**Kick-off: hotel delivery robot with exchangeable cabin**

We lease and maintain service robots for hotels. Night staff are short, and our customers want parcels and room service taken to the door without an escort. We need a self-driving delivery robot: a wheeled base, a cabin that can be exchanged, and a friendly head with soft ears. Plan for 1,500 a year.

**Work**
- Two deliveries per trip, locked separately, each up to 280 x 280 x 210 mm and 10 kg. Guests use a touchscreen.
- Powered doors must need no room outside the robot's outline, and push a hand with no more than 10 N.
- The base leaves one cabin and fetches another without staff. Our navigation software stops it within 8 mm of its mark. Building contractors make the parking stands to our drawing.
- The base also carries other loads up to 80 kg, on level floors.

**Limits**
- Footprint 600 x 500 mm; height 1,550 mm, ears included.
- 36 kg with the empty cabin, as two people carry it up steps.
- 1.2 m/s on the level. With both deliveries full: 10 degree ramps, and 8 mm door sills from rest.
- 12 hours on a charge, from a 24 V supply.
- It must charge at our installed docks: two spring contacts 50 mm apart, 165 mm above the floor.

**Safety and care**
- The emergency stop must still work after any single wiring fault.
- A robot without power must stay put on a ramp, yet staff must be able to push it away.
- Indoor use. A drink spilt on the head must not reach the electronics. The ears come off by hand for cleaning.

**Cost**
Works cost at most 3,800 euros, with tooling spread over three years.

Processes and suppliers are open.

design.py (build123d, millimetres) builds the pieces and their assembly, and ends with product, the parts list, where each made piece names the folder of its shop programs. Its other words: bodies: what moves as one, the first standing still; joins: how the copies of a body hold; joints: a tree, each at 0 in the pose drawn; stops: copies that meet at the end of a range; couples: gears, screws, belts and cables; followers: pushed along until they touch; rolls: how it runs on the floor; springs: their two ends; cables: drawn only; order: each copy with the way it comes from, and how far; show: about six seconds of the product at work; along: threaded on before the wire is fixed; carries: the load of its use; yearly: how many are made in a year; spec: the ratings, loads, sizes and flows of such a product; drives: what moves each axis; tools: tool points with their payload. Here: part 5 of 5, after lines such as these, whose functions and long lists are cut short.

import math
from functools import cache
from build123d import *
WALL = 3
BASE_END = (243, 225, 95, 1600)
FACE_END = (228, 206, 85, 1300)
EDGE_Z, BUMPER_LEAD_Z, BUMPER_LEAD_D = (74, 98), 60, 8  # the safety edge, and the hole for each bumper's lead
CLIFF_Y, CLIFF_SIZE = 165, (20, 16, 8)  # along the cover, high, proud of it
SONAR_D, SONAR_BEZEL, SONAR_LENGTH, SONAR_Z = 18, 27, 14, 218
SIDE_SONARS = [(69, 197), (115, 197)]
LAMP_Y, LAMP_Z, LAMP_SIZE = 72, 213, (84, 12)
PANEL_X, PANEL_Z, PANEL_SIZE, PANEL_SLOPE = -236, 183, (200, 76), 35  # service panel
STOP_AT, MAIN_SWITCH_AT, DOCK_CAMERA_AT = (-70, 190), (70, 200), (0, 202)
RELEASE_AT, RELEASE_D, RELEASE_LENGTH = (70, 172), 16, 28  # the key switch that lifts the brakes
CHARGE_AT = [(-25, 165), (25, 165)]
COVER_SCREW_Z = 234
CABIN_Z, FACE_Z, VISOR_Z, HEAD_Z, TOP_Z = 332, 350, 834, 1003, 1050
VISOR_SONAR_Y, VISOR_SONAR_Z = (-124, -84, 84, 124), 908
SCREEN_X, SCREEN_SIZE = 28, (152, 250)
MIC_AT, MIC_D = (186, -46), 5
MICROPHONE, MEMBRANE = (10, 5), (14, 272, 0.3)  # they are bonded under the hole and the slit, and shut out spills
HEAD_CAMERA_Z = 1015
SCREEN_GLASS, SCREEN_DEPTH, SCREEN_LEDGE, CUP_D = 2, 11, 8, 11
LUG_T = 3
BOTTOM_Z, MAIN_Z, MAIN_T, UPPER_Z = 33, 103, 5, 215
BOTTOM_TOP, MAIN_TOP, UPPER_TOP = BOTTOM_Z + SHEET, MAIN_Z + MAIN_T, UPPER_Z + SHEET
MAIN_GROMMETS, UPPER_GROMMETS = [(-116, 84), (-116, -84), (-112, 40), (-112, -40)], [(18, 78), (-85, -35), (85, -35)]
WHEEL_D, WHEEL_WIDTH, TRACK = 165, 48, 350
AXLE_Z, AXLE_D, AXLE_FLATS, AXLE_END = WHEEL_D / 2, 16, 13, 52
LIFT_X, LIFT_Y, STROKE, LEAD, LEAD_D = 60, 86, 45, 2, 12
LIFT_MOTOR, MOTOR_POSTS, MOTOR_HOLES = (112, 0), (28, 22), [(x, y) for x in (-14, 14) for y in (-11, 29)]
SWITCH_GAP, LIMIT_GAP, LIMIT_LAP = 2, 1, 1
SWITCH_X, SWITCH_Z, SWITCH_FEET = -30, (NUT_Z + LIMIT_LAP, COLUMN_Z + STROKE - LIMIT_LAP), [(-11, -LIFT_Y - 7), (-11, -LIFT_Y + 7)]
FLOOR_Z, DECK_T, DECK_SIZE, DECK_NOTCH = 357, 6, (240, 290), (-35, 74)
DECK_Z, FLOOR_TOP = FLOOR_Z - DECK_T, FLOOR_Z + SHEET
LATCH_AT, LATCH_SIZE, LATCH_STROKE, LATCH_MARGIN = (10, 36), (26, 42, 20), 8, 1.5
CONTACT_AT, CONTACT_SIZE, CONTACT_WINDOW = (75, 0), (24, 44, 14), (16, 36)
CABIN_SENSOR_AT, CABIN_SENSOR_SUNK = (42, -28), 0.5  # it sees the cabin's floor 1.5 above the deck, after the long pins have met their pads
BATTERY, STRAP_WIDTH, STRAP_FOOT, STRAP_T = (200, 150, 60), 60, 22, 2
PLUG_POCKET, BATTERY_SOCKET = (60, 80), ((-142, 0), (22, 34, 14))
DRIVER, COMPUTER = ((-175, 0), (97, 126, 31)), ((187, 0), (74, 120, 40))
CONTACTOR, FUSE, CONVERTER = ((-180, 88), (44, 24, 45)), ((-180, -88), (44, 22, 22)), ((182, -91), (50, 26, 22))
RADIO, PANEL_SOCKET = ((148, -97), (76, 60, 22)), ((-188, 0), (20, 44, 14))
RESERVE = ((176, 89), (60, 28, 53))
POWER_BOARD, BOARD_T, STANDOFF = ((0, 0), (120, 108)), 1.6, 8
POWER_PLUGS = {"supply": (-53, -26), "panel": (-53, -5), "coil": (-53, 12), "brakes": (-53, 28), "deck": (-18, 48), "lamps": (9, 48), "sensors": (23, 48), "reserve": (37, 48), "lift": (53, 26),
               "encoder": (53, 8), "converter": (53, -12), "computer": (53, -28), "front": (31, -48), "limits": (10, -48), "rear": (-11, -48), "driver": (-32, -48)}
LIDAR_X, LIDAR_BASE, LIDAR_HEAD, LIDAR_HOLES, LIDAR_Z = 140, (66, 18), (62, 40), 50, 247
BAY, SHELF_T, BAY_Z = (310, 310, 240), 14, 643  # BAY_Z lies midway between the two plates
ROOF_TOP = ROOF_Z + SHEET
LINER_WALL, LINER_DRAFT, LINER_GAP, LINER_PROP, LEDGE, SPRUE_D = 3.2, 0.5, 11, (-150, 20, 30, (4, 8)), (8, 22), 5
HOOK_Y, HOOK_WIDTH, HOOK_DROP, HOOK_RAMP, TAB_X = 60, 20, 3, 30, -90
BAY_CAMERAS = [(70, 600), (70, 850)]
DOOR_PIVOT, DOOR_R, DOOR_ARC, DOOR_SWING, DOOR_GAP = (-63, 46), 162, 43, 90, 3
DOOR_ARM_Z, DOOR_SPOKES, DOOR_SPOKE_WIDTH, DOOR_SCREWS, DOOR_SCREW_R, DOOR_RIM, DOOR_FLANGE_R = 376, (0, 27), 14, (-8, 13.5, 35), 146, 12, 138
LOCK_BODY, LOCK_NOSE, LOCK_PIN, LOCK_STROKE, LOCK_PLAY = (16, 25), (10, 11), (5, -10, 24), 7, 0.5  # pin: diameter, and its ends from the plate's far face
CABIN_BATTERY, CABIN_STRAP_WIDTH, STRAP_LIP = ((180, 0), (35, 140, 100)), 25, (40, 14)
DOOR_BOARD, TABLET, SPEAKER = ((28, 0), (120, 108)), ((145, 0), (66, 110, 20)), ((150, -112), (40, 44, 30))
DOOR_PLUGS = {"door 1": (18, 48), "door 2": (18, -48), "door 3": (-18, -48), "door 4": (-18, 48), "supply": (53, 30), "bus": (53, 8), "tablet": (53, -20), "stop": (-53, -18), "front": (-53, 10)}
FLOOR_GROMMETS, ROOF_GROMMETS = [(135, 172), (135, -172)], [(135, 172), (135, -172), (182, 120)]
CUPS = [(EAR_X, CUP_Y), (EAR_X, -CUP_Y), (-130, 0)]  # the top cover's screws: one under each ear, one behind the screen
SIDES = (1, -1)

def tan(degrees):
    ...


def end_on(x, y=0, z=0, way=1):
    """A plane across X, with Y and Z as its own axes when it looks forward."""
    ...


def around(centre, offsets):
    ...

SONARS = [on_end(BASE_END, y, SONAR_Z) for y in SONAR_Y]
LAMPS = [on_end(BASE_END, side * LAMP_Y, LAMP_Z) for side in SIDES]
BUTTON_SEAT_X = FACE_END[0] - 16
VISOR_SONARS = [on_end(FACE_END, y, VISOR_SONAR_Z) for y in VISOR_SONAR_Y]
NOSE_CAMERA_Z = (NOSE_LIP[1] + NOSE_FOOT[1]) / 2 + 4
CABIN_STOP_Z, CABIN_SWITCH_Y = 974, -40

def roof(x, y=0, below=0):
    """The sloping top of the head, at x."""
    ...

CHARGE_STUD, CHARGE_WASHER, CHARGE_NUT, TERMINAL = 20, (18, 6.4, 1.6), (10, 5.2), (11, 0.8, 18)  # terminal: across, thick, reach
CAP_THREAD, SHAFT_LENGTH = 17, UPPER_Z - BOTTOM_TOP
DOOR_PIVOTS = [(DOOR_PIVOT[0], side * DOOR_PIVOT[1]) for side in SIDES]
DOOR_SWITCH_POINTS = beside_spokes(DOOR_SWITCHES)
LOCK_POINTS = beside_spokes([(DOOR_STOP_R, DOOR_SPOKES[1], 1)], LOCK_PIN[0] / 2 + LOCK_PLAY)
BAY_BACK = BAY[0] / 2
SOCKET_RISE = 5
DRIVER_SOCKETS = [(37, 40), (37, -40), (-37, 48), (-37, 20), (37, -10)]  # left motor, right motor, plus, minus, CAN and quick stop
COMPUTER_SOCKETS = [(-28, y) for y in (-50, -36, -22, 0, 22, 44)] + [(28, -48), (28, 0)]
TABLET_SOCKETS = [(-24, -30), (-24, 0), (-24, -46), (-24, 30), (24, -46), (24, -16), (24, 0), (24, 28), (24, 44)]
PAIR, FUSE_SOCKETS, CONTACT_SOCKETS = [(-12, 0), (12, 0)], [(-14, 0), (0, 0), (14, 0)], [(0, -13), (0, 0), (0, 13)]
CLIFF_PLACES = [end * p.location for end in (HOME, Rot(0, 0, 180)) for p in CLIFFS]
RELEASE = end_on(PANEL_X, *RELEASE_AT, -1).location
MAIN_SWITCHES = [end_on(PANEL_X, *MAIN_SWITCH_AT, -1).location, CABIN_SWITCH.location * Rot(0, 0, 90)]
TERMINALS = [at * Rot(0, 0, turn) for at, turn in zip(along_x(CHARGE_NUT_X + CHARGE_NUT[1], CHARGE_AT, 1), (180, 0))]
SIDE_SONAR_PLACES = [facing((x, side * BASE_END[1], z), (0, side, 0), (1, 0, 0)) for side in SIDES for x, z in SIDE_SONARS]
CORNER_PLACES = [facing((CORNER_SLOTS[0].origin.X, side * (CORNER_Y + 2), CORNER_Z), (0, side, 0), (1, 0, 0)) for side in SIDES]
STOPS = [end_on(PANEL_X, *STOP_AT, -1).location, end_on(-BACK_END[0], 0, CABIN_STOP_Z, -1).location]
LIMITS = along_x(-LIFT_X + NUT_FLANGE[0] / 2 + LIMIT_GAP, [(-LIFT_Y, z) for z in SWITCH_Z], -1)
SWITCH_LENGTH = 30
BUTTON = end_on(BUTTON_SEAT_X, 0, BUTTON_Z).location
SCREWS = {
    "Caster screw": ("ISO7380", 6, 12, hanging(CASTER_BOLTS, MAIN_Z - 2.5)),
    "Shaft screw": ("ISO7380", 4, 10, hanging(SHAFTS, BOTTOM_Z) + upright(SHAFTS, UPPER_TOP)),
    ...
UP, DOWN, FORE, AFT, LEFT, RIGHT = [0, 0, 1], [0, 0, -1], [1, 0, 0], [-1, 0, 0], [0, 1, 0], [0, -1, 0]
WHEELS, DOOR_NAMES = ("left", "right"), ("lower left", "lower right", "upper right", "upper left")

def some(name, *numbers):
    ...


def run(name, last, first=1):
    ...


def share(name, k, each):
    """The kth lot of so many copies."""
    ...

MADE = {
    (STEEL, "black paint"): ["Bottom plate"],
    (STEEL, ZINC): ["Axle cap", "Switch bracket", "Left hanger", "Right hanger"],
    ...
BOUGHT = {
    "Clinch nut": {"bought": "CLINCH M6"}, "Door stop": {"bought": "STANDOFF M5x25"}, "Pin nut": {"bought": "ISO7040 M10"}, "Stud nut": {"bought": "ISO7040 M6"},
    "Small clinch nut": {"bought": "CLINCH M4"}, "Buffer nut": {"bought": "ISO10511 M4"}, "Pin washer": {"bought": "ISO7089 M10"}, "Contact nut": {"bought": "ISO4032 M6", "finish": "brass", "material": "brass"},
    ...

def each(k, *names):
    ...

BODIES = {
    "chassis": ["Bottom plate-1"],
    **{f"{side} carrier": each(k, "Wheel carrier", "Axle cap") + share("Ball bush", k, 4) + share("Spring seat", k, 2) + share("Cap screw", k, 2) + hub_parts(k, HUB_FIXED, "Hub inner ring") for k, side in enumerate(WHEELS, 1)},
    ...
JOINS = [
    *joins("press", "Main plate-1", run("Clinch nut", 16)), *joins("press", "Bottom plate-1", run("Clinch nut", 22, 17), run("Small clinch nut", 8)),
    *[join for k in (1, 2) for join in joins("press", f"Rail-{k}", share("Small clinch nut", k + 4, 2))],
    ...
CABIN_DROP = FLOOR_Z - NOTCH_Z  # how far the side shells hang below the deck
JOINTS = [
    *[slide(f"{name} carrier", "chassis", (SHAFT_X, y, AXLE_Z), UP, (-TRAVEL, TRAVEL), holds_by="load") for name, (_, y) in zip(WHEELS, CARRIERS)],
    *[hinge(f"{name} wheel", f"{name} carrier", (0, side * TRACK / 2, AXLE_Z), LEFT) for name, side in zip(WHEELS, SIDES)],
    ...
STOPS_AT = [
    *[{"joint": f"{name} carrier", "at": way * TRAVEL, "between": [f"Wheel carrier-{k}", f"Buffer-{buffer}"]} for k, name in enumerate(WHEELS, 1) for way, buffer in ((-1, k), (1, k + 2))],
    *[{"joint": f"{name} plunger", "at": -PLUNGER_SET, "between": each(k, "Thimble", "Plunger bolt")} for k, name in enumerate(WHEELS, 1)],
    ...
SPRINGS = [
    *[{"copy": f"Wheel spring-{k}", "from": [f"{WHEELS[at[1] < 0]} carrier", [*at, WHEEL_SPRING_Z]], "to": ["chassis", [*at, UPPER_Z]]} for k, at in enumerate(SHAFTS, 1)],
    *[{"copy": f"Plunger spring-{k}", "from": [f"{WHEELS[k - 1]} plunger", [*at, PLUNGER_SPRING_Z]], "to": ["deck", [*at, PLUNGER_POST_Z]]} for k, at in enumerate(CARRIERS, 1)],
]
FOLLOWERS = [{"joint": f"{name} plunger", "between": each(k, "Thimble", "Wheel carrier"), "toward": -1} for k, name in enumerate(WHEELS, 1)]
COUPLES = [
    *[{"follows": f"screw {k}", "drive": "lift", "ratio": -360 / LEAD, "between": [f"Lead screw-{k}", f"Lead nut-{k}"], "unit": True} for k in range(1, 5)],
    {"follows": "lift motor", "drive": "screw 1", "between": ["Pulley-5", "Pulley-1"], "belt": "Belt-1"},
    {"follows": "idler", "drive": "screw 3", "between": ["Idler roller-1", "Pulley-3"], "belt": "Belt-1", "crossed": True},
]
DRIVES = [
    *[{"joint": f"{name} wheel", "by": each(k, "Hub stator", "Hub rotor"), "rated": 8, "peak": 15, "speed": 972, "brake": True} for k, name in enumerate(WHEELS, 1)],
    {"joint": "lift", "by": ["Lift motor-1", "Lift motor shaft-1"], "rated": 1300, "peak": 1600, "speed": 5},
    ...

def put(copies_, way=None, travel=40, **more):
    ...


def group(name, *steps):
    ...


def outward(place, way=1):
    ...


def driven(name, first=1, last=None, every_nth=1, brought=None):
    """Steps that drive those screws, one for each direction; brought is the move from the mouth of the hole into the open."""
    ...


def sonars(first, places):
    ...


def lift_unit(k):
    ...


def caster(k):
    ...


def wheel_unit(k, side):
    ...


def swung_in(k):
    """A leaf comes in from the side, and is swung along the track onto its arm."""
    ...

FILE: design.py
def door_drives(first, way):
    """The two drives of one level; way points from the plate toward the bays."""
    back, both = [-v for v in way], (first, first + 1)
    return [put(run("Door stop", 2 * first + 2, 2 * first - 1), back), put(some("Door bush", *both), way), *[put(each(k, "Door motor", "Door motor shaft"), back) for k in both], *driven("Door motor screw", 4 * first - 3, 4 * first + 4),
            put(run("End switch", 2 * first + 2, 2 * first - 1), back), put(run("Switch nut", 2 * first + 4, 2 * first + 1), back), *[put(each(k, "Lock coil", "Lock pin"), back) for k in both], put(some("Lock nut", *both), way),
            put(some("Door hub", *both), way), *driven("Door set screw", *both), *[put(some(name, *both), way) for name in ("Clutch spring", "Friction washer", "Door arm")],
            put(some("Friction washer", first + 4, first + 5), way), put(some("Clutch cap", *both), way), *driven("Door hub screw", 3 * first - 2, 3 * first + 3)]


CHASSIS_ORDER = [
    put("Bottom plate-1"), put(run("Clinch nut", 20, 17) + run("Small clinch nut", 8), UP), put(run("Clinch nut", 22, 21), DOWN), put(run("Buffer", 2), UP),
    group("strap", put("Battery strap-1"), put("Battery pad-1", DOWN, 70)), put("@strap", UP), *driven("Strap screw"),
    put(["Lower spacer-1"] + run("Pillar", 4), UP), *driven("Bottom plate screw"), put(run("Guide shaft", 4), UP), *driven("Shaft screw", 1, 4),
    *[step for k, side in enumerate(SIDES, 1) for step in (wheel_unit(k, side), put(f"@wheel unit {k}", UP, SHAFT_LENGTH))], put(run("Spring seat", 4), UP, 90),
    group("main deck", put("Main plate-1"), put(run("Clinch nut", 16), UP), put(run("Deep grommet", 4), UP), *map(caster, range(1, 5)), *driven("Caster screw"),
          put("Battery socket-1", DOWN), *driven("Plug socket screw", 1, 2),
          *[step for k in range(1, 5) for step in (lift_unit(k), put(f"@lift unit {k}", UP))], *driven("Block screw"),
          put(run("Short spacer", 4) + ["Idler post-1"], UP), *driven("Motor post screw"), *driven("Tension screw"),
          put("Switch bracket-1", UP, 100), *driven("Switch bracket screw"), put(run("Limit switch", 2), FORE, 32), put(run("Switch nut", 2), FORE, 20), put(run("Upper spacer", 6), UP), *driven("Upper spacer screw")),
    put("@main deck", UP, 200), *driven("Main plate screw", brought=[0, 0, 240]),
    group("lift drive", put("Motor plate-1"), put(["Lift motor-1", "Lift motor shaft-1"], UP), *driven("Lift motor screw"), put("Pulley-5", DOWN), *driven("Pulley set screw", 5)),
    # The endless belt is laid slack over the columns before the motor plate bridges it, and the motor's pulley dips into its loop
    put("@lift drive", UP, 230), put("Belt-1", in_place="wound"), *driven("Motor plate screw"), put(["Idler sleeve-1", "Idler roller-1"], UP, 230), *driven("Idler screw"),
    put(each(1, "Servo driver", "Navigation computer", "Contactor", "Fuse", "Converter", "Reserve battery"), UP, 100), *driven("Unit screw"),
    put(run("Standoff", 4), UP), put("Power board-1", UP, 250), *driven("Power board screw"),
    group("upper deck", put("Upper plate-1"), put(run("Grommet", 3), UP), put(run("Guide bush", 4), UP), *driven("Guide screw"), put(run("Lower spacer", 3, 2), DOWN), *driven("Bump post screw"), put(run("Buffer", 4, 3), DOWN),
          put("Panel socket-1", DOWN), *driven("Plug socket screw", 3),
          put(run("Short spacer", 8, 5), UP), *driven("Lid spacer screw"), put("Base camera-1", FORE), *driven("Base camera screw")),
    put(run("Wheel spring", 4), UP, 90), put("@upper deck", UP, 230), *driven("Upper plate screw"), *driven("Shaft screw", 5),
    *[step for name, side, first in (("Left cover", 1, 5), ("Right cover", -1, 7)) for step in (group(name.lower(), put(f"{name}-1"), *sonars(first, SIDE_SONAR_PLACES[first - 5:first - 3])), put(f"@{name.lower()}", [0, side, 0], 70))],
    group("front cover", put("Front cover-1"), *sonars(1, [p.location for p in SONARS]), put("Corner sensor-1", LEFT), put("Corner sensor-2", RIGHT),
          put(run("Lamp guide", 2), AFT), put(run("Lamp", 2), AFT), put(run("Cliff sensor", 2), FORE), put("Bumper switch-1", FORE, 110), put("Front bumper-1", FORE, 110)),
    put("@front cover", FORE, 120),
    group("rear cover", put("Rear cover-1"), put(run("Charge contact", 2) + each(1, "Stop button", "Main switch", "Release switch"), AFT, 50), put(run("Contact washer", 2), FORE, 50),
          put(run("Contact nut", 2) + each(1, "Stop nut", "Release nut", "Camera"), FORE, 50), put(run("Ring terminal", 2), FORE, 50), put(run("Stud nut", 2), FORE, 50),
          put(run("Cliff sensor", 4, 3), AFT), put("Rear bumper switch-1", AFT, 80), put("Rear bumper-1", AFT, 80)),
    put("@rear cover", AFT, 90), *driven("Cover screw"), *driven("Rear cover screw"), *driven("Lug screw"), put("Radio-1", UP, 140), *driven("Radio screw"),
    *[step for k in (1, 2) for step in (group(f"lidar {k}", put(f"Lidar bracket-{k}"), put(f"Lidar-{k}", UP), *driven("Lidar screw", 4 * k - 3, 4 * k)), put(f"@lidar {k}", UP, 60))], *driven("Lidar foot screw"),
    put("Band-1", UP, 120), put("Lid-1", UP, 100), *driven("Lid screw"), put("Grommet-9", UP, 100),
    group("deck", put("Deck-1"), put(run("Pin socket", 2), DOWN), *driven("Socket screw"), put(["Latch coil-1", "Latch bolt-1"], DOWN), put("Contact pins-1", DOWN), *driven("Deck unit screw"),
          put("Cabin sensor-1", DOWN), put("Switch nut-11", DOWN), put(run("Plunger post", 2), DOWN), *driven("Deck screw", 5), put(run("Plunger spring", 2), DOWN), put(run("Thimble", 2), DOWN), put(run("Plunger bolt", 2), DOWN, 140)),
    put("@deck", UP, 260), *driven("Deck screw", 1, 4), put("Battery-1", DOWN, 80), put("Battery hatch-1", DOWN), *driven("Hatch screw"),
]
CABIN_ORDER = [
    put("Floor plate-1"), put(run("Clinch nut", 26, 23) + run("Grommet", 5, 4), UP), put(run("Foot nut", 2), DOWN), put(run("Buffer", 6, 5) + run("Rear foot", 2), DOWN), *door_drives(1, UP),
    put(each(1, "Contact pads", "Liner buffer", "Cabin battery"), UP), put("Buffer nut-1", DOWN), *driven("Pad block screw"),
    group("cabin strap", put("Cabin strap-1"), put("Battery pad-2", DOWN, 110)), put("@cabin strap", UP, 110), *driven("Cabin strap screw"),
    put(run("Locating pin", 2) + ["Latch stud-1"], DOWN), put(run("Pin washer", 2), UP), put(run("Pin nut", 2) + ["Stud nut-3"], UP), put(run("Post", 4), UP), *driven("Lower post screw"),
    *[step for k in (1, 2) for step in (group(f"rail {k}", put(f"Rail-{k}"), put(share("Small clinch nut", k + 4, 2), FORE)), put(f"@rail {k}", FORE))], *driven("Rail screw"),
    group("head", put("Head plate-1"), put(run("Grommet", 8, 6), UP), *door_drives(3, DOWN), put(run("Head spacer", len(CUPS)), UP), *driven("Head spacer screw")),
    put("@head", UP, 60), *driven("Upper post screw"),
    group("face", put("Face panel-1"), group("button", put("Button ring-1"), group("cap", put("Button-1"), put("Touch sensor-1", AFT)), put("@cap", FORE)), put("@button", AFT), *driven("Button screw"),
          put("Light strip-1", DOWN), put("LED strip-1", AFT, 130)),
    put("@face", FORE, 150),
    group("visor", put("Visor-1"), *sonars(9, [p.location for p in VISOR_SONARS]), put("Nose camera-1", AFT), *driven("Nose camera screw"), put("Nose-1", FORE)),
    put("@visor", FORE, 150), *[step for k, side in enumerate(SIDES, 1) for step in driven("Face screw", k, every_nth=2, brought=[0, side * 50, 0])], *driven("Visor screw"),
    group("liner", put("Liner-1"), put(run("Camera", 3, 2), FORE)), put("@liner", AFT, 420), *driven("Liner screw", brought=[-400, 0, 0]),
    put("Left hanger-1", LEFT, 60), put("Right hanger-1", RIGHT, 60), *[step for k, side in enumerate(SIDES, 1) for step in driven("Hanger screw", k, every_nth=2, brought=[0, side * 50, 0])],
    *[put(share("Liner washer", k, 2), path=[[0, -10 * side, 0], [-120, 0, 0]]) for k, side in enumerate(SIDES, 1)], *driven("Liner side screw", brought=[-120, 0, 0]),
    *[put(name, path=[[0, 0, HOOK_DROP + 0.2], [-400, 0, 0]]) for name in ("Shelf-1", "Divider-1")], *[swung_in(k) for k in range(4)],
    *[put(share("Leaf washer", k, 6), path=[[0, 0, 3 * way], [-60, 0, 0]]) for k, way in ((1, -1), (2, 1))], *driven("Leaf screw"),
    put(["Sill-1", "Brow-1"], AFT, 50), *driven("Back panel screw", 1, 2, brought=[0, 0, -40]), *driven("Back panel screw", 3), put(["Stop button-2", "Main switch-2"], AFT, 50), put("Stop nut-2", FORE, 50),
    put("Left shell-1", LEFT, 70), put("Right shell-1", RIGHT, 70), *driven("Shell screw", 1, 4, brought=[0, 0, -CABIN_DROP]), *driven("Shell screw", 5),
    put(run("Standoff", 8, 5) + each(1, "Display computer", "Speaker"), UP, 90), *driven("Head unit screw"), put("Door board-1", UP, 90), *driven("Door board screw"),
    group("top", put("Top cover-1"), put("Head camera-1", AFT, 25), put(["Membrane-1", "Microphone-1"], DOWN, 60), put("Screen-1", outward(roof(0).location))),
    put("@top", UP, 60), put(run("Sealing washer", len(CUPS)), UP, 60), *driven("Top cover screw"),
    put(run("Ear pad", 2), UP), put(["Left ear-1", "Right ear-1"], UP),
]
ORDER = [*CHASSIS_ORDER, group("cabin", *CABIN_ORDER), put("@cabin", UP, 200, aside={"Latch bolt-1": [0, LATCH_STROKE, 0]})]


# ================================================================ cables
RED_WIRE, BLACK_WIRE, LOOM = "red plastic", "black rubber", "dark grey plastic"
BEND = 3.2  # diameters


def cable(d, finish, body, *corners):
    """A cable that runs straight from corner to corner and is bent round each. A name among the corners is the body that carries those after it."""
    points = []
    for corner in corners:
        if isinstance(corner, str):
            body = corner
        else:
            points.append((body, Vector(corner)))
    ways = [(b - a).normalized() for (_, a), (_, b) in zip(points, points[1:])]
    through = [(*points[0], ways[0])]
    for (body, point), come, go in zip(points[1:], ways, ways[1:]):
        reach = BEND * d * tan(come.get_angle(go) / 2)
        through += [(body, point - come * reach, come), (body, point + go * reach, go)]
    through.append((*points[-1], ways[-1]))
    return {"d": d, "finish": finish, "through": [[body, [round(v, 2) for v in point], [round(v, 3) for v in way]] for body, point, way in through]}


def over(z, *stations):
    """Corners on one level, over or under those places."""
    return [(x, y, z) for x, y, *_ in stations]

def arch(start, z, *stations):
    """From a plug to a level, past the stations, and on to the last of them."""
    return [start, *over(z, start, *stations), stations[-1]]


def shifted(point, x=0, y=0):
    return (point[0] + x, point[1] + y, *point[2:])


def sockets(unit, offsets, z):
    return [(*at, z + unit[1][2] + SOCKET_RISE) for at in around(unit[0], offsets)]


def tail(place, depth):
    """The corners by which a lead leaves the back of a sensor."""
    return [tuple((place * Pos(0, 0, -z)).position) for z in (depth, depth + 15)]


def daisy_chain(body, tails):
    """A four-core bus from sensor to sensor."""
    return [cable(4, LOOM, body, *first, *second[::-1]) for first, second in zip(tails, tails[1:])]


POWER = {name: (*at, MAIN_TOP + STANDOFF + BOARD_T) for name, at in POWER_PLUGS.items()}
DOOR = {name: (*around(DOOR_BOARD[0], [at])[0], ROOF_TOP + STANDOFF + BOARD_T) for name, at in DOOR_PLUGS.items()}
*MOTOR_SOCKETS, DRIVER_PLUS, DRIVER_MINUS, DRIVER_CAN = sockets(DRIVER, DRIVER_SOCKETS, MAIN_TOP)
COMPUTER_CAN, FRONT_SCAN, REAR_SCAN, RADIO_PORT, DOCK_PORT, COMPUTER_ETHERNET, COMPUTER_SUPPLY, DEPTH_PORT = sockets(COMPUTER, COMPUTER_SOCKETS, MAIN_TOP)
TABLET_SUPPLY, SCREEN_PORT, SPEAKER_PORT, TABLET_ETHERNET, MIC_PORT, NOSE_PORT, HEAD_PORT, *BAY_PORTS = sockets(TABLET, TABLET_SOCKETS, ROOF_TOP)
(CHARGE_FUSE, FUSE_OUT, FUSE_IN), (CONVERTER_IN, CONVERTER_OUT) = sockets(FUSE, FUSE_SOCKETS, MAIN_TOP), sockets(CONVERTER, PAIR, MAIN_TOP)
CONTACTOR_IN, CONTACTOR_OUT, COIL = sockets(CONTACTOR, PAIR + [(0, 0)], MAIN_TOP)
LATCH_PORT, DECK_ETHERNET, DECK_PORT = [(*at, DECK_Z - CONTACT_SIZE[2] - SOCKET_RISE) for at in around(CONTACT_AT, CONTACT_SOCKETS)]
BATTERY_PLUG = (*BATTERY_SOCKET[0], MAIN_Z - BATTERY_SOCKET[1][2] - SOCKET_RISE)
*MOTOR_WAYS, MINUS_WAY, PLUS_WAY = MAIN_GROMMETS
DECK_WAY, REAR_WAY, FRONT_WAY = UPPER_GROMMETS
LOOM_WAY = ROOF_GROMMETS[2]
SWITCH_TAILS = [tail(at, 17)[0] for at in MAIN_SWITCHES]
LEFT_SENSORS = [*[tail(at, SONAR_LENGTH) for at in SIDE_SONAR_PLACES[:2]], tail(CORNER_PLACES[0], 12), *[tail(p.location, SONAR_LENGTH) for p in SONARS[:1:-1]]]
RIGHT_SENSORS = [[(x, -y, z) for x, y, z in corners] for corners in LEFT_SENSORS]
LAMP_TAILS = [tail(p.location, WALL + 4.5) for p in LAMPS]
CABIN_SENSORS = [*[tail(p.location, SONAR_LENGTH) for p in VISOR_SONARS[::-1]], tail(BUTTON, BUTTON_SEAT_X + WALL + 4 - FACE_END[0]), tail(end_on(FACE_END[0], 0, CABIN_Z + 7).location, WALL + 2)]
CABIN_SENSORS[-1][1] = shifted(CABIN_SENSORS[-1][0], -14)


def from_battery(way, aside, level):
    """From the battery's socket up through a grommet."""
    (x, _), size = BATTERY_SOCKET
    at = shifted(way, aside)
    return [*over(MAIN_Z - size[2] + 4, (x + size[0] / 2, math.copysign(10 - aside, way[1])), at), (*at, level)]


def from_bumper(way, level):
    """From the safety edge through the cover, and up behind it. The cliff sensors' cores run in the same sheath."""
    outside, inside = way * (BASE_END[0] + 13), way * (BASE_END[0] - 14)
    return [(outside, 0, EDGE_Z[0]), (outside, 0, BUMPER_LEAD_Z), (inside, 0, BUMPER_LEAD_Z), (inside, 0, level)]


def cliff_lead(place):
    """It runs inside the bumper, to where the edge's lead begins."""
    start, bend = [(place * Pos(-math.copysign(run, place.position.X * place.position.Y), 0, CLIFF_SIZE[2] / 2 + 1)).position for run in (CLIFF_SIZE[0] / 2, 32)]
    joint = (math.copysign(BASE_END[0] + 13, start.X), math.copysign(6, start.Y))
    return cable(3, LOOM, "chassis", tuple(start), tuple(bend), *over(start.Z, joint), (*joint, EDGE_Z[0]))


def to_panel_plug(d, finish, pole, *corners):
    """From a part of the rear cover to the one plug that serves them all, in a loop that lets the cover be drawn back 120."""
    plug = (*shifted(PANEL_SOCKET[0], 0, pole), UPPER_Z - PANEL_SOCKET[1][2])
    return cable(d, finish, "chassis", *corners, *over(plug[2] - 17, (corners[-1][0], pole), plug), plug)


def from_panel_socket(d, finish, pole, *stations):
    """From that plug's socket, along under the upper plate, and down to the last station."""
    start = shifted(PANEL_SOCKET[0], PANEL_SOCKET[1][0] / 2, pole)
    return cable(d, finish, "chassis", *over(UPPER_Z - 9, start, shifted(start, 16), *stations), stations[-1])


def motor_cable(k, side):
    """It leaves the hollow axle, and sags in a loop beside the battery."""
    (x, y), end = MOTOR_WAYS[k], TRACK / 2 - AXLE_END
    return cable(7, BLACK_WIRE, f"{WHEELS[k]} carrier", (0, side * end, AXLE_Z), (0, side * (end - 24), AXLE_Z), "chassis", (-65, side * (end - 28), 52), (x, y, 55), *over(175, (x, y), MOTOR_SOCKETS[k]), MOTOR_SOCKETS[k])


def door_cables(k, side):
    """Motor and encoder, the two end switches and the lock, of a lower door and of the upper door over it."""
    low, high = DOOR[f"door {k + 1}"], DOOR[f"door {4 - k}"]
    end, z, lane = shifted(DOOR_PIVOTS[k], -70), FLOOR_Z - 12.5, shifted(FLOOR_GROMMETS[k], -3, -side)
    turn = shifted(end, -16)
    made = [cable(4, LOOM, "cabin", *over(z, end, turn), *over(338, (turn[0], lane[1]), lane), *over(975, lane, (105, side * 60), low), low),
            cable(4, LOOM, "cabin", *over(2 * BAY_Z - z, end, turn), *over(975, turn, high), high)]
    for way, at, aside in zip(SIDES, DOOR_SWITCH_POINTS[2 * k:], ((3, -3 * side), (2, 2 * side))):
        lane, z = shifted(FLOOR_GROMMETS[k], *aside), DOOR_ARM_Z - SWITCH_GAP - SWITCH_LENGTH
        made += [cable(3, LOOM, "cabin", (*at, z), *over(334, at, *[(-130, lane[1])] * (way > 0), lane), *over(967 + 2 * way, lane, (105, side * 60), shifted(low, way * 5)), shifted(low, way * 5)),
                 cable(3, LOOM, "cabin", *arch((*at, 2 * BAY_Z - z), 962 + 2 * way, shifted(high, way * 5)))]
    start, z, lane = shifted(LOCK_POINTS[k], LOCK_BODY[0] / 2), FLOOR_Z - 12, shifted(FLOOR_GROMMETS[k], -1, -5.5 * side)
    turn = shifted(start, 16)
    return made + [cable(3, LOOM, "cabin", *over(z, start, turn, (turn[0], side * 180), (100, side * 180), lane), *over(961, lane, (98, side * 66), shifted(low, 10)), shifted(low, 10)),
                   cable(3, LOOM, "cabin", *over(2 * BAY_Z - z, start, turn), *over(969, turn, shifted(high, 10)), shifted(high, 10))]


def from_pads(side, level):
    """From the contact pads along the cabin's floor, and up beside the liner into the head."""
    way = shifted(ROOF_GROMMETS[side < 0], -2, 5 * side)
    foot = (120, way[1])
    return [*over(FLOOR_TOP + 8, shifted(CONTACT_AT, CONTACT_SIZE[0] / 2, 12 * side), (foot[0], 12 * side), foot), (*foot, 860), (*way, 900), (*way, level)]


def from_cabin_battery(side, level):
    start, way = shifted(CABIN_BATTERY[0], CABIN_BATTERY[1][0] / 2, 50 - 2 * side), shifted(LOOM_WAY, -2 * side - 1, 4)
    return [*over(440, start, shifted(start, 14)), (*shifted(start, 14), 500), (*way, 600), (*way, level)]


# Rails
#   24 V traction, 36 A peak: battery (40 A) - its plug - fuse (40 A) - contactor (50 A) - servo driver - hub motors (18 A peak each), in 4 mm2 wire.
#   24 V charge, 8 A: the dock's contacts - panel plug - third fuse (10 A) - the battery's charge port, which keeps them dead.
#   24 V control, 8 A: second fuse (10 A) - main switch (10 A) - power board. There each 3 A plug has a smaller fuse: 2 A for coils, brakes and sensors, 2 A for the converter, 3 A for the cabin.
#   12 V, 3 A: converter - navigation computer, whose USB ports give 5 V to the lidars, the radio, the depth camera and the docking camera.
#   5 V, 1 A: power board - its controller, the lift's encoder, the lamps, and the RS-485 bus of sonars and corner sensors.
#   24 V cabin, 2.5 A: power board - a relay that closes once the short pin finds a seated cabin - deck contacts - the cabin battery's charger.
#   24 V in the cabin, 2.5 A: cabin battery - its own main switch - door board (3 A fuse) - display computer. The door board makes 5 V, 1 A for itself and the front cable.
#   24 V reserve, 1 A: reserve battery (its own fuse; the control rail keeps it charged) - release switch - a diode on the power board - brakes. It lasts 50 minutes.
# Drives and inputs
#   Hub motors and their encoders: servo driver, one cable each; it takes its orders by CAN. Their brakes (0.42 A each): a relay on the power board, by two more cores of that cable.
#   Lift motor (2.2 A under 80 kg, limited to 3.5 A), its encoder, two limit switches and the latch coil (0.3 A): H-bridge, inputs and a transistor on the power board.
#   Door motors (0.2 A, 0.6 A stalled), their encoders, eight end switches and four locks (0.13 A): H-bridges, inputs and transistors on the door board.
#   Two safety edges, four cliff sensors and the cabin sensor: inputs on the power board. Lamps: a transistor there.
#   Visor sonars (RS-485), touch sensor (an input) and LED strip (a 5 V data line): cores of their own in the door board's front cable.
#   Screen, speaker, microphone, nose, head and bay cameras: display computer, which reaches the navigation computer and the radio by Ethernet through the deck contacts.
#   The door board sends the display computer to sleep while the cabin is parked or the chassis is off.
# Stop circuit
#   Two loops run through both buttons, each on a contact of its own. A switches the plus of one relay, B the minus of another; their pins alternate, so a short between neighbours blows A's fuse.
#   Either loop alone cuts the lift and gives the driver its quick stop (2 m/s2) at once, and 1 s later drops contactor and brakes by a timer of its own. The computers stay on.
#   The doors stop with loop A, and by a third contact of the cabin's button. The controller reads both loops, both timers and the outputs, and doesn't start again unless all have dropped.
#   Two relays bridge the cabin's part of the loops. They need the cabin sensor to see no cabin, the controller to agree, and the short pin to be open.
#   Without current the brakes hold 242 N, and slip at 194 N. The release switch opens loop A and lifts them from the reserve battery, for pushing a dead robot by hand.
#   A safety edge or a cliff sensor makes the driver brake, and leaves it live to back away. The depth cameras see a stair edge from 1 m; the cliff sensors are the last guard, at the four corners.
#   The lift lowers with the latch open, so only the cabin's weight closes the gap under the side shells; when the short pin finds the cabin held up, the lift goes back.
# A cable with several cores is drawn as one
CABLES = [
    *[motor_cable(k, side) for k, side in enumerate(SIDES)],
    *[cable(3, LOOM, "chassis", *arch(shifted(at, 4), 160, shifted(POWER["brakes"], 0, 3 * side))) for at, side in zip(MOTOR_SOCKETS, SIDES)],
    cable(8, BLACK_WIRE, "chassis", *over(BATTERY_PLUG[2] - 29, (-BATTERY[0] / 2, 0), BATTERY_PLUG), BATTERY_PLUG),
    cable(4, RED_WIRE, "chassis", *from_battery(PLUS_WAY, 3, 156), *over(156, FUSE_IN), FUSE_IN),
    cable(4, RED_WIRE, "chassis", *arch(shifted(FUSE_OUT, 2), 176, CONTACTOR_IN)),
    cable(4, RED_WIRE, "chassis", *arch(CONTACTOR_OUT, 180, DRIVER_PLUS)),
    cable(4, BLACK_WIRE, "chassis", *from_battery(MINUS_WAY, 3, 160), *over(160, (-132, 22), shifted(DRIVER_MINUS, -2)), shifted(DRIVER_MINUS, -2)),
    cable(3, BLACK_WIRE, "chassis", *arch(shifted(DRIVER_MINUS, 3), 172, shifted(POWER["supply"], 0, 2))),
    cable(3, RED_WIRE, "chassis", *from_battery(PLUS_WAY, -3, 150), *over(150, shifted(CHARGE_FUSE, -2)), shifted(CHARGE_FUSE, -2)),
    cable(3, LOOM, "chassis", *arch(COIL, 196, POWER["coil"])),
    cable(4, LOOM, "chassis", *arch(DRIVER_CAN, 168, POWER["driver"])),
    # The rear cover: stop button, main switch, release switch, charging contacts, camera, bumper
    to_panel_plug(4, LOOM, -18, *over(STOP_AT[1], tail(STOPS[0], 42)[0], (-146, STOP_AT[0]))),
    to_panel_plug(4, RED_WIRE, 18, *over(MAIN_SWITCH_AT[1], SWITCH_TAILS[0], (-146, MAIN_SWITCH_AT[0]))),
    to_panel_plug(3, LOOM, 13, *over(RELEASE_AT[1], tail(RELEASE, RELEASE_LENGTH)[0], (-151, RELEASE_AT[0]))),
    *[to_panel_plug(3, finish, 9 * side, *over(z, *[tuple((at * Pos(TERMINAL[2] + run, 0, 2.2)).position) for run in (0, 13)], (-156, y + side * (TERMINAL[2] + 13))))
      for finish, side, at, (y, z) in zip((RED_WIRE, BLACK_WIRE), (-1, 1), TERMINALS, CHARGE_AT)],
    to_panel_plug(3, BLACK_WIRE, 3, *over(DOCK_CAMERA_AT[1], (PANEL_X + WALL + 8, 0), (-212, 3)), *over(160, (-212, 3), (-156, 3))),
    to_panel_plug(4, LOOM, -3, *from_bumper(-1, 154), (-150, -3, 154)),
    from_panel_socket(3, RED_WIRE, -19, (-162, -48), shifted(CHARGE_FUSE, 4, 3)), from_panel_socket(3, RED_WIRE, -14, (-156, -70), shifted(FUSE_OUT, -3)),
    from_panel_socket(4, LOOM, -9, POWER["rear"]), from_panel_socket(3, RED_WIRE, -4, shifted(POWER["supply"], 0, -2)), from_panel_socket(4, LOOM, 2, POWER["panel"]),
    from_panel_socket(3, BLACK_WIRE, 10, DOCK_PORT),
    cable(3, BLACK_WIRE, "chassis", *from_battery(MINUS_WAY, -3, UPPER_Z - 9), *over(UPPER_Z - 9, shifted(PANEL_SOCKET[0], PANEL_SOCKET[1][0] / 2, 17))),
    cable(4, LOOM, "chassis", *from_bumper(1, 164), *over(164, (130, -48), POWER["front"]), POWER["front"]), *[cliff_lead(at) for at in CLIFF_PLACES],
    cable(4, LOOM, "chassis", POWER["sensors"], *over(SIDE_SONARS[0][1], POWER["sensors"], (35, 104), (66, 126)), *LEFT_SENSORS[0][::-1]), *daisy_chain("chassis", LEFT_SENSORS),
    cable(4, LOOM, "chassis", *LEFT_SENSORS[-1], *over(204, (216, 90), (216, -90)), *RIGHT_SENSORS[-1][::-1]), *daisy_chain("chassis", RIGHT_SENSORS),
    cable(4, LOOM, "chassis", POWER["lamps"], *over(206, POWER["lamps"], (200, LAMP_Y)), *LAMP_TAILS[0][::-1]), *daisy_chain("chassis", LAMP_TAILS),
    cable(3, LOOM, "chassis", *arch(POWER["converter"], 170, (80, -45), CONVERTER_IN)),
    cable(3, LOOM, "chassis", *arch(CONVERTER_OUT, 168, COMPUTER_SUPPLY)),
    *[cable(3, finish, "chassis", *arch(shifted(POWER["reserve"], 2 * way), 208, (90, 36 - 2 * way), pole)) for finish, way, pole in zip((RED_WIRE, BLACK_WIRE), (-1, 1), sockets(RESERVE, PAIR, MAIN_TOP))],
    cable(3, LOOM, "chassis", *arch(POWER["computer"], 178, COMPUTER_CAN)),
    cable(3.5, BLACK_WIRE, "chassis", *over(LIDAR_Z + 9, (LIDAR_X - LIDAR_BASE[0] / 2, -22), shifted(FRONT_WAY, 0, 3)), *over(193, shifted(FRONT_WAY, 0, 3), FRONT_SCAN), FRONT_SCAN),
    cable(3.5, BLACK_WIRE, "chassis", *over(LIDAR_Z + 9, (LIDAR_BASE[0] / 2 - LIDAR_X, -22), REAR_WAY), *over(200, REAR_WAY, (-40, -56), (125, -56), REAR_SCAN), REAR_SCAN),
    cable(3, BLACK_WIRE, "chassis", *over(UPPER_TOP + 14, shifted(RADIO[0], -RADIO[1][0] / 2, 22), shifted(FRONT_WAY, 0, -3)), *over(200, shifted(FRONT_WAY, 0, -3), (138, -28), RADIO_PORT), RADIO_PORT),
    cable(3.5, BLACK_WIRE, "chassis", *over(COVER_SCREW_Z - 7, DEPTH_PORT), DEPTH_PORT),
    cable(4, LOOM, "chassis", *over(180, shifted(LIFT_MOTOR, -19, 50), (70, 50), POWER["lift"]), POWER["lift"]),
    cable(3, LOOM, "chassis", *over(180, shifted(LIFT_MOTOR, -16, 113), (84, 113)), *over(170, (84, 40), POWER["encoder"]), POWER["encoder"]),
    *[cable(3, LOOM, "chassis", *over(z, tail(at, SWITCH_LENGTH)[0], (2, -LIFT_Y), shifted(POWER["limits"], 3 * way)), shifted(POWER["limits"], 3 * way)) for way, at, z in zip(SIDES, LIMITS, SWITCH_Z)],
    # The deck's two cables are plugged in under the contact pins. They slide in their grommets, and hang in loops under them.
    *[cable(d, BLACK_WIRE, "chassis", start, *over(206, start, drop), *over(160, drop, way), "deck", *over(311, way, port), port)
      for d, start, drop, way, port in ((6, POWER["deck"], (-22, 88), shifted(DECK_WAY, 0, 3), DECK_PORT), (4, COMPUTER_ETHERNET, (18, 40), shifted(DECK_WAY, 0, -4), DECK_ETHERNET))],
    cable(3, LOOM, "deck", *arch(shifted(LATCH_PORT, 0, 2), 320, (*LATCH_AT, DECK_Z - LATCH_SIZE[2]))),
    cable(3, LOOM, "deck", *arch(shifted(LATCH_PORT, 0, -2), 313, (*CABIN_SENSOR_AT, FLOOR_Z - CABIN_SENSOR_SUNK - SWITCH_LENGTH))),
    cable(4, LOOM, "cabin", *over(FLOOR_TOP + 8, shifted(CONTACT_AT, CONTACT_SIZE[0] / 2), shifted(CABIN_BATTERY[0], -CABIN_BATTERY[1][0] / 2))),
    cable(4, LOOM, "cabin", *from_pads(1, 982), *over(982, (110, 50), DOOR["bus"]), DOOR["bus"]),
    cable(4, BLACK_WIRE, "cabin", *from_pads(-1, 986), *over(986, (100, -40), TABLET_ETHERNET), TABLET_ETHERNET),
    cable(3, RED_WIRE, "cabin", *from_cabin_battery(1, 988), (-160, 100, 988), *over(CABIN_STOP_Z + 3, (-170, CABIN_SWITCH_Y), SWITCH_TAILS[1])),
    cable(3, RED_WIRE, "cabin", *over(CABIN_STOP_Z - 3, SWITCH_TAILS[1], (-160, CABIN_SWITCH_Y), shifted(DOOR["supply"], 0, -2)), shifted(DOOR["supply"], 0, -2)),
    cable(3, BLACK_WIRE, "cabin", *from_cabin_battery(-1, 984), *over(984, (100, 100), shifted(DOOR["supply"], 0, 2)), shifted(DOOR["supply"], 0, 2)),
    *[made for k, side in enumerate(SIDES) for made in door_cables(k, side)],
    cable(4, LOOM, "cabin", *over(CABIN_STOP_Z, tail(STOPS[1], 42)[0], (-168, 0), (-145, -18), DOOR["stop"]), DOOR["stop"]),
    cable(4, LOOM, "cabin", *arch(DOOR["tablet"], 970, TABLET_SUPPLY)),
    cable(4, LOOM, "cabin", DOOR["front"], *over(994, DOOR["front"], shifted(LOOM_WAY, 5)), (*shifted(LOOM_WAY, 5), VISOR_SONAR_Z), CABIN_SENSORS[0][0]), *daisy_chain("cabin", CABIN_SENSORS),
    *[cable(3, BLACK_WIRE, "cabin", *over(z, (BAY_BACK + LINER_WALL + 8, y), (LOOM_WAY[0], y), shifted(LOOM_WAY, -1 + 2 * way, -3)), *over(974 + 3 * way, shifted(LOOM_WAY, -1 + 2 * way, -3), port), port) for way, (y, z), port in zip(SIDES, BAY_CAMERAS, BAY_PORTS)],
    cable(4, BLACK_WIRE, "cabin", *arch(SCREEN_PORT, 990, tuple(roof(SCREEN_X, 0, SCREEN_DEPTH - 2).origin))),
    cable(3, LOOM, "cabin", *arch(SPEAKER_PORT, 972, (142, -60), (*shifted(SPEAKER[0], -16, 17), ROOF_TOP + SPEAKER[1][2]))),
    cable(3, BLACK_WIRE, "cabin", *over(HEAD_CAMERA_Z, (FACE_END[0] - 31, 0), HEAD_PORT), HEAD_PORT),
    cable(2, BLACK_WIRE, "cabin", *tail(roof(*MIC_AT, WALL).location, MICROPHONE[1]), *over(985, MIC_PORT), MIC_PORT),
    cable(3.5, BLACK_WIRE, "cabin", *over(NOSE_CAMERA_Z, (BUTTON_SEAT_X - LUG_T, NOSE_PORT[1]), NOSE_PORT), NOSE_PORT),
]

product = {
    "name": "Hotel delivery robot with exchangeable cabin",
    "yearly": 1500,
    "pieces": {name: {"folder": name.lower().replace(" ", "_"), "material": material, "finish": finish} for (material, finish), names in MADE.items() for name in names}
    | BOUGHT | {name: {"bought": f"{kind} {'' if kind == 'TAPPING' else 'M'}{d}x{length}"} for name, (kind, d, length, _) in SCREWS.items()},
    "bodies": BODIES,
    "joins": JOINS,
    "joints": JOINTS,
    "stops": STOPS_AT,
    "springs": SPRINGS,
    "followers": FOLLOWERS,
    "couples": COUPLES,
    "drives": DRIVES,
    "tools": [{"on": "Deck-1", "at": [0, 0, FLOOR_Z], "payload_kg": 80}],
    "rolls": {"along": FORE, "wheels": [[f"{name} wheel", f"Hub tyre-{k}"] for k, name in enumerate(WHEELS, 1)] + [[f"caster wheel {k}", f"Caster wheel-{k}"] for k in range(1, 5)]},
    "carries": [{"on": ["Shelf-1"], "newtons": 100}, {"on": ["Liner-1"], "newtons": 100}],
    "cables": CABLES,
    "order": ORDER,
    "show": [
        {"move": {"roll": 500}, "seconds": 1.5},
        {"move": {f"{name} lock": LOCK_STROKE for name in DOOR_NAMES}, "seconds": 0.2},
        {"move": {f"{name} door": DOOR_SWING for name in DOOR_NAMES}, "seconds": 1.3},
        {"move": {f"{name} door": 0 for name in DOOR_NAMES}, "seconds": 1},
        {"move": {f"{name} lock": 0 for name in DOOR_NAMES}, "seconds": 0.2},
        {"move": {"lift": STROKE}, "seconds": 1},
        {"move": {"latch": LATCH_STROKE}, "seconds": 0.3},
        {"move": {"lift": 0, "latch": 0}, "seconds": 0.7},
        {"move": {"roll": 0}, "seconds": 1},
    ],
    "spec": {"size": [535, 450, None], "grams": 36000, "volts": 24, "run_hours": 12, "loads": [{"on": "Deck-1", "newtons": 785, "way": DOWN}]},
}
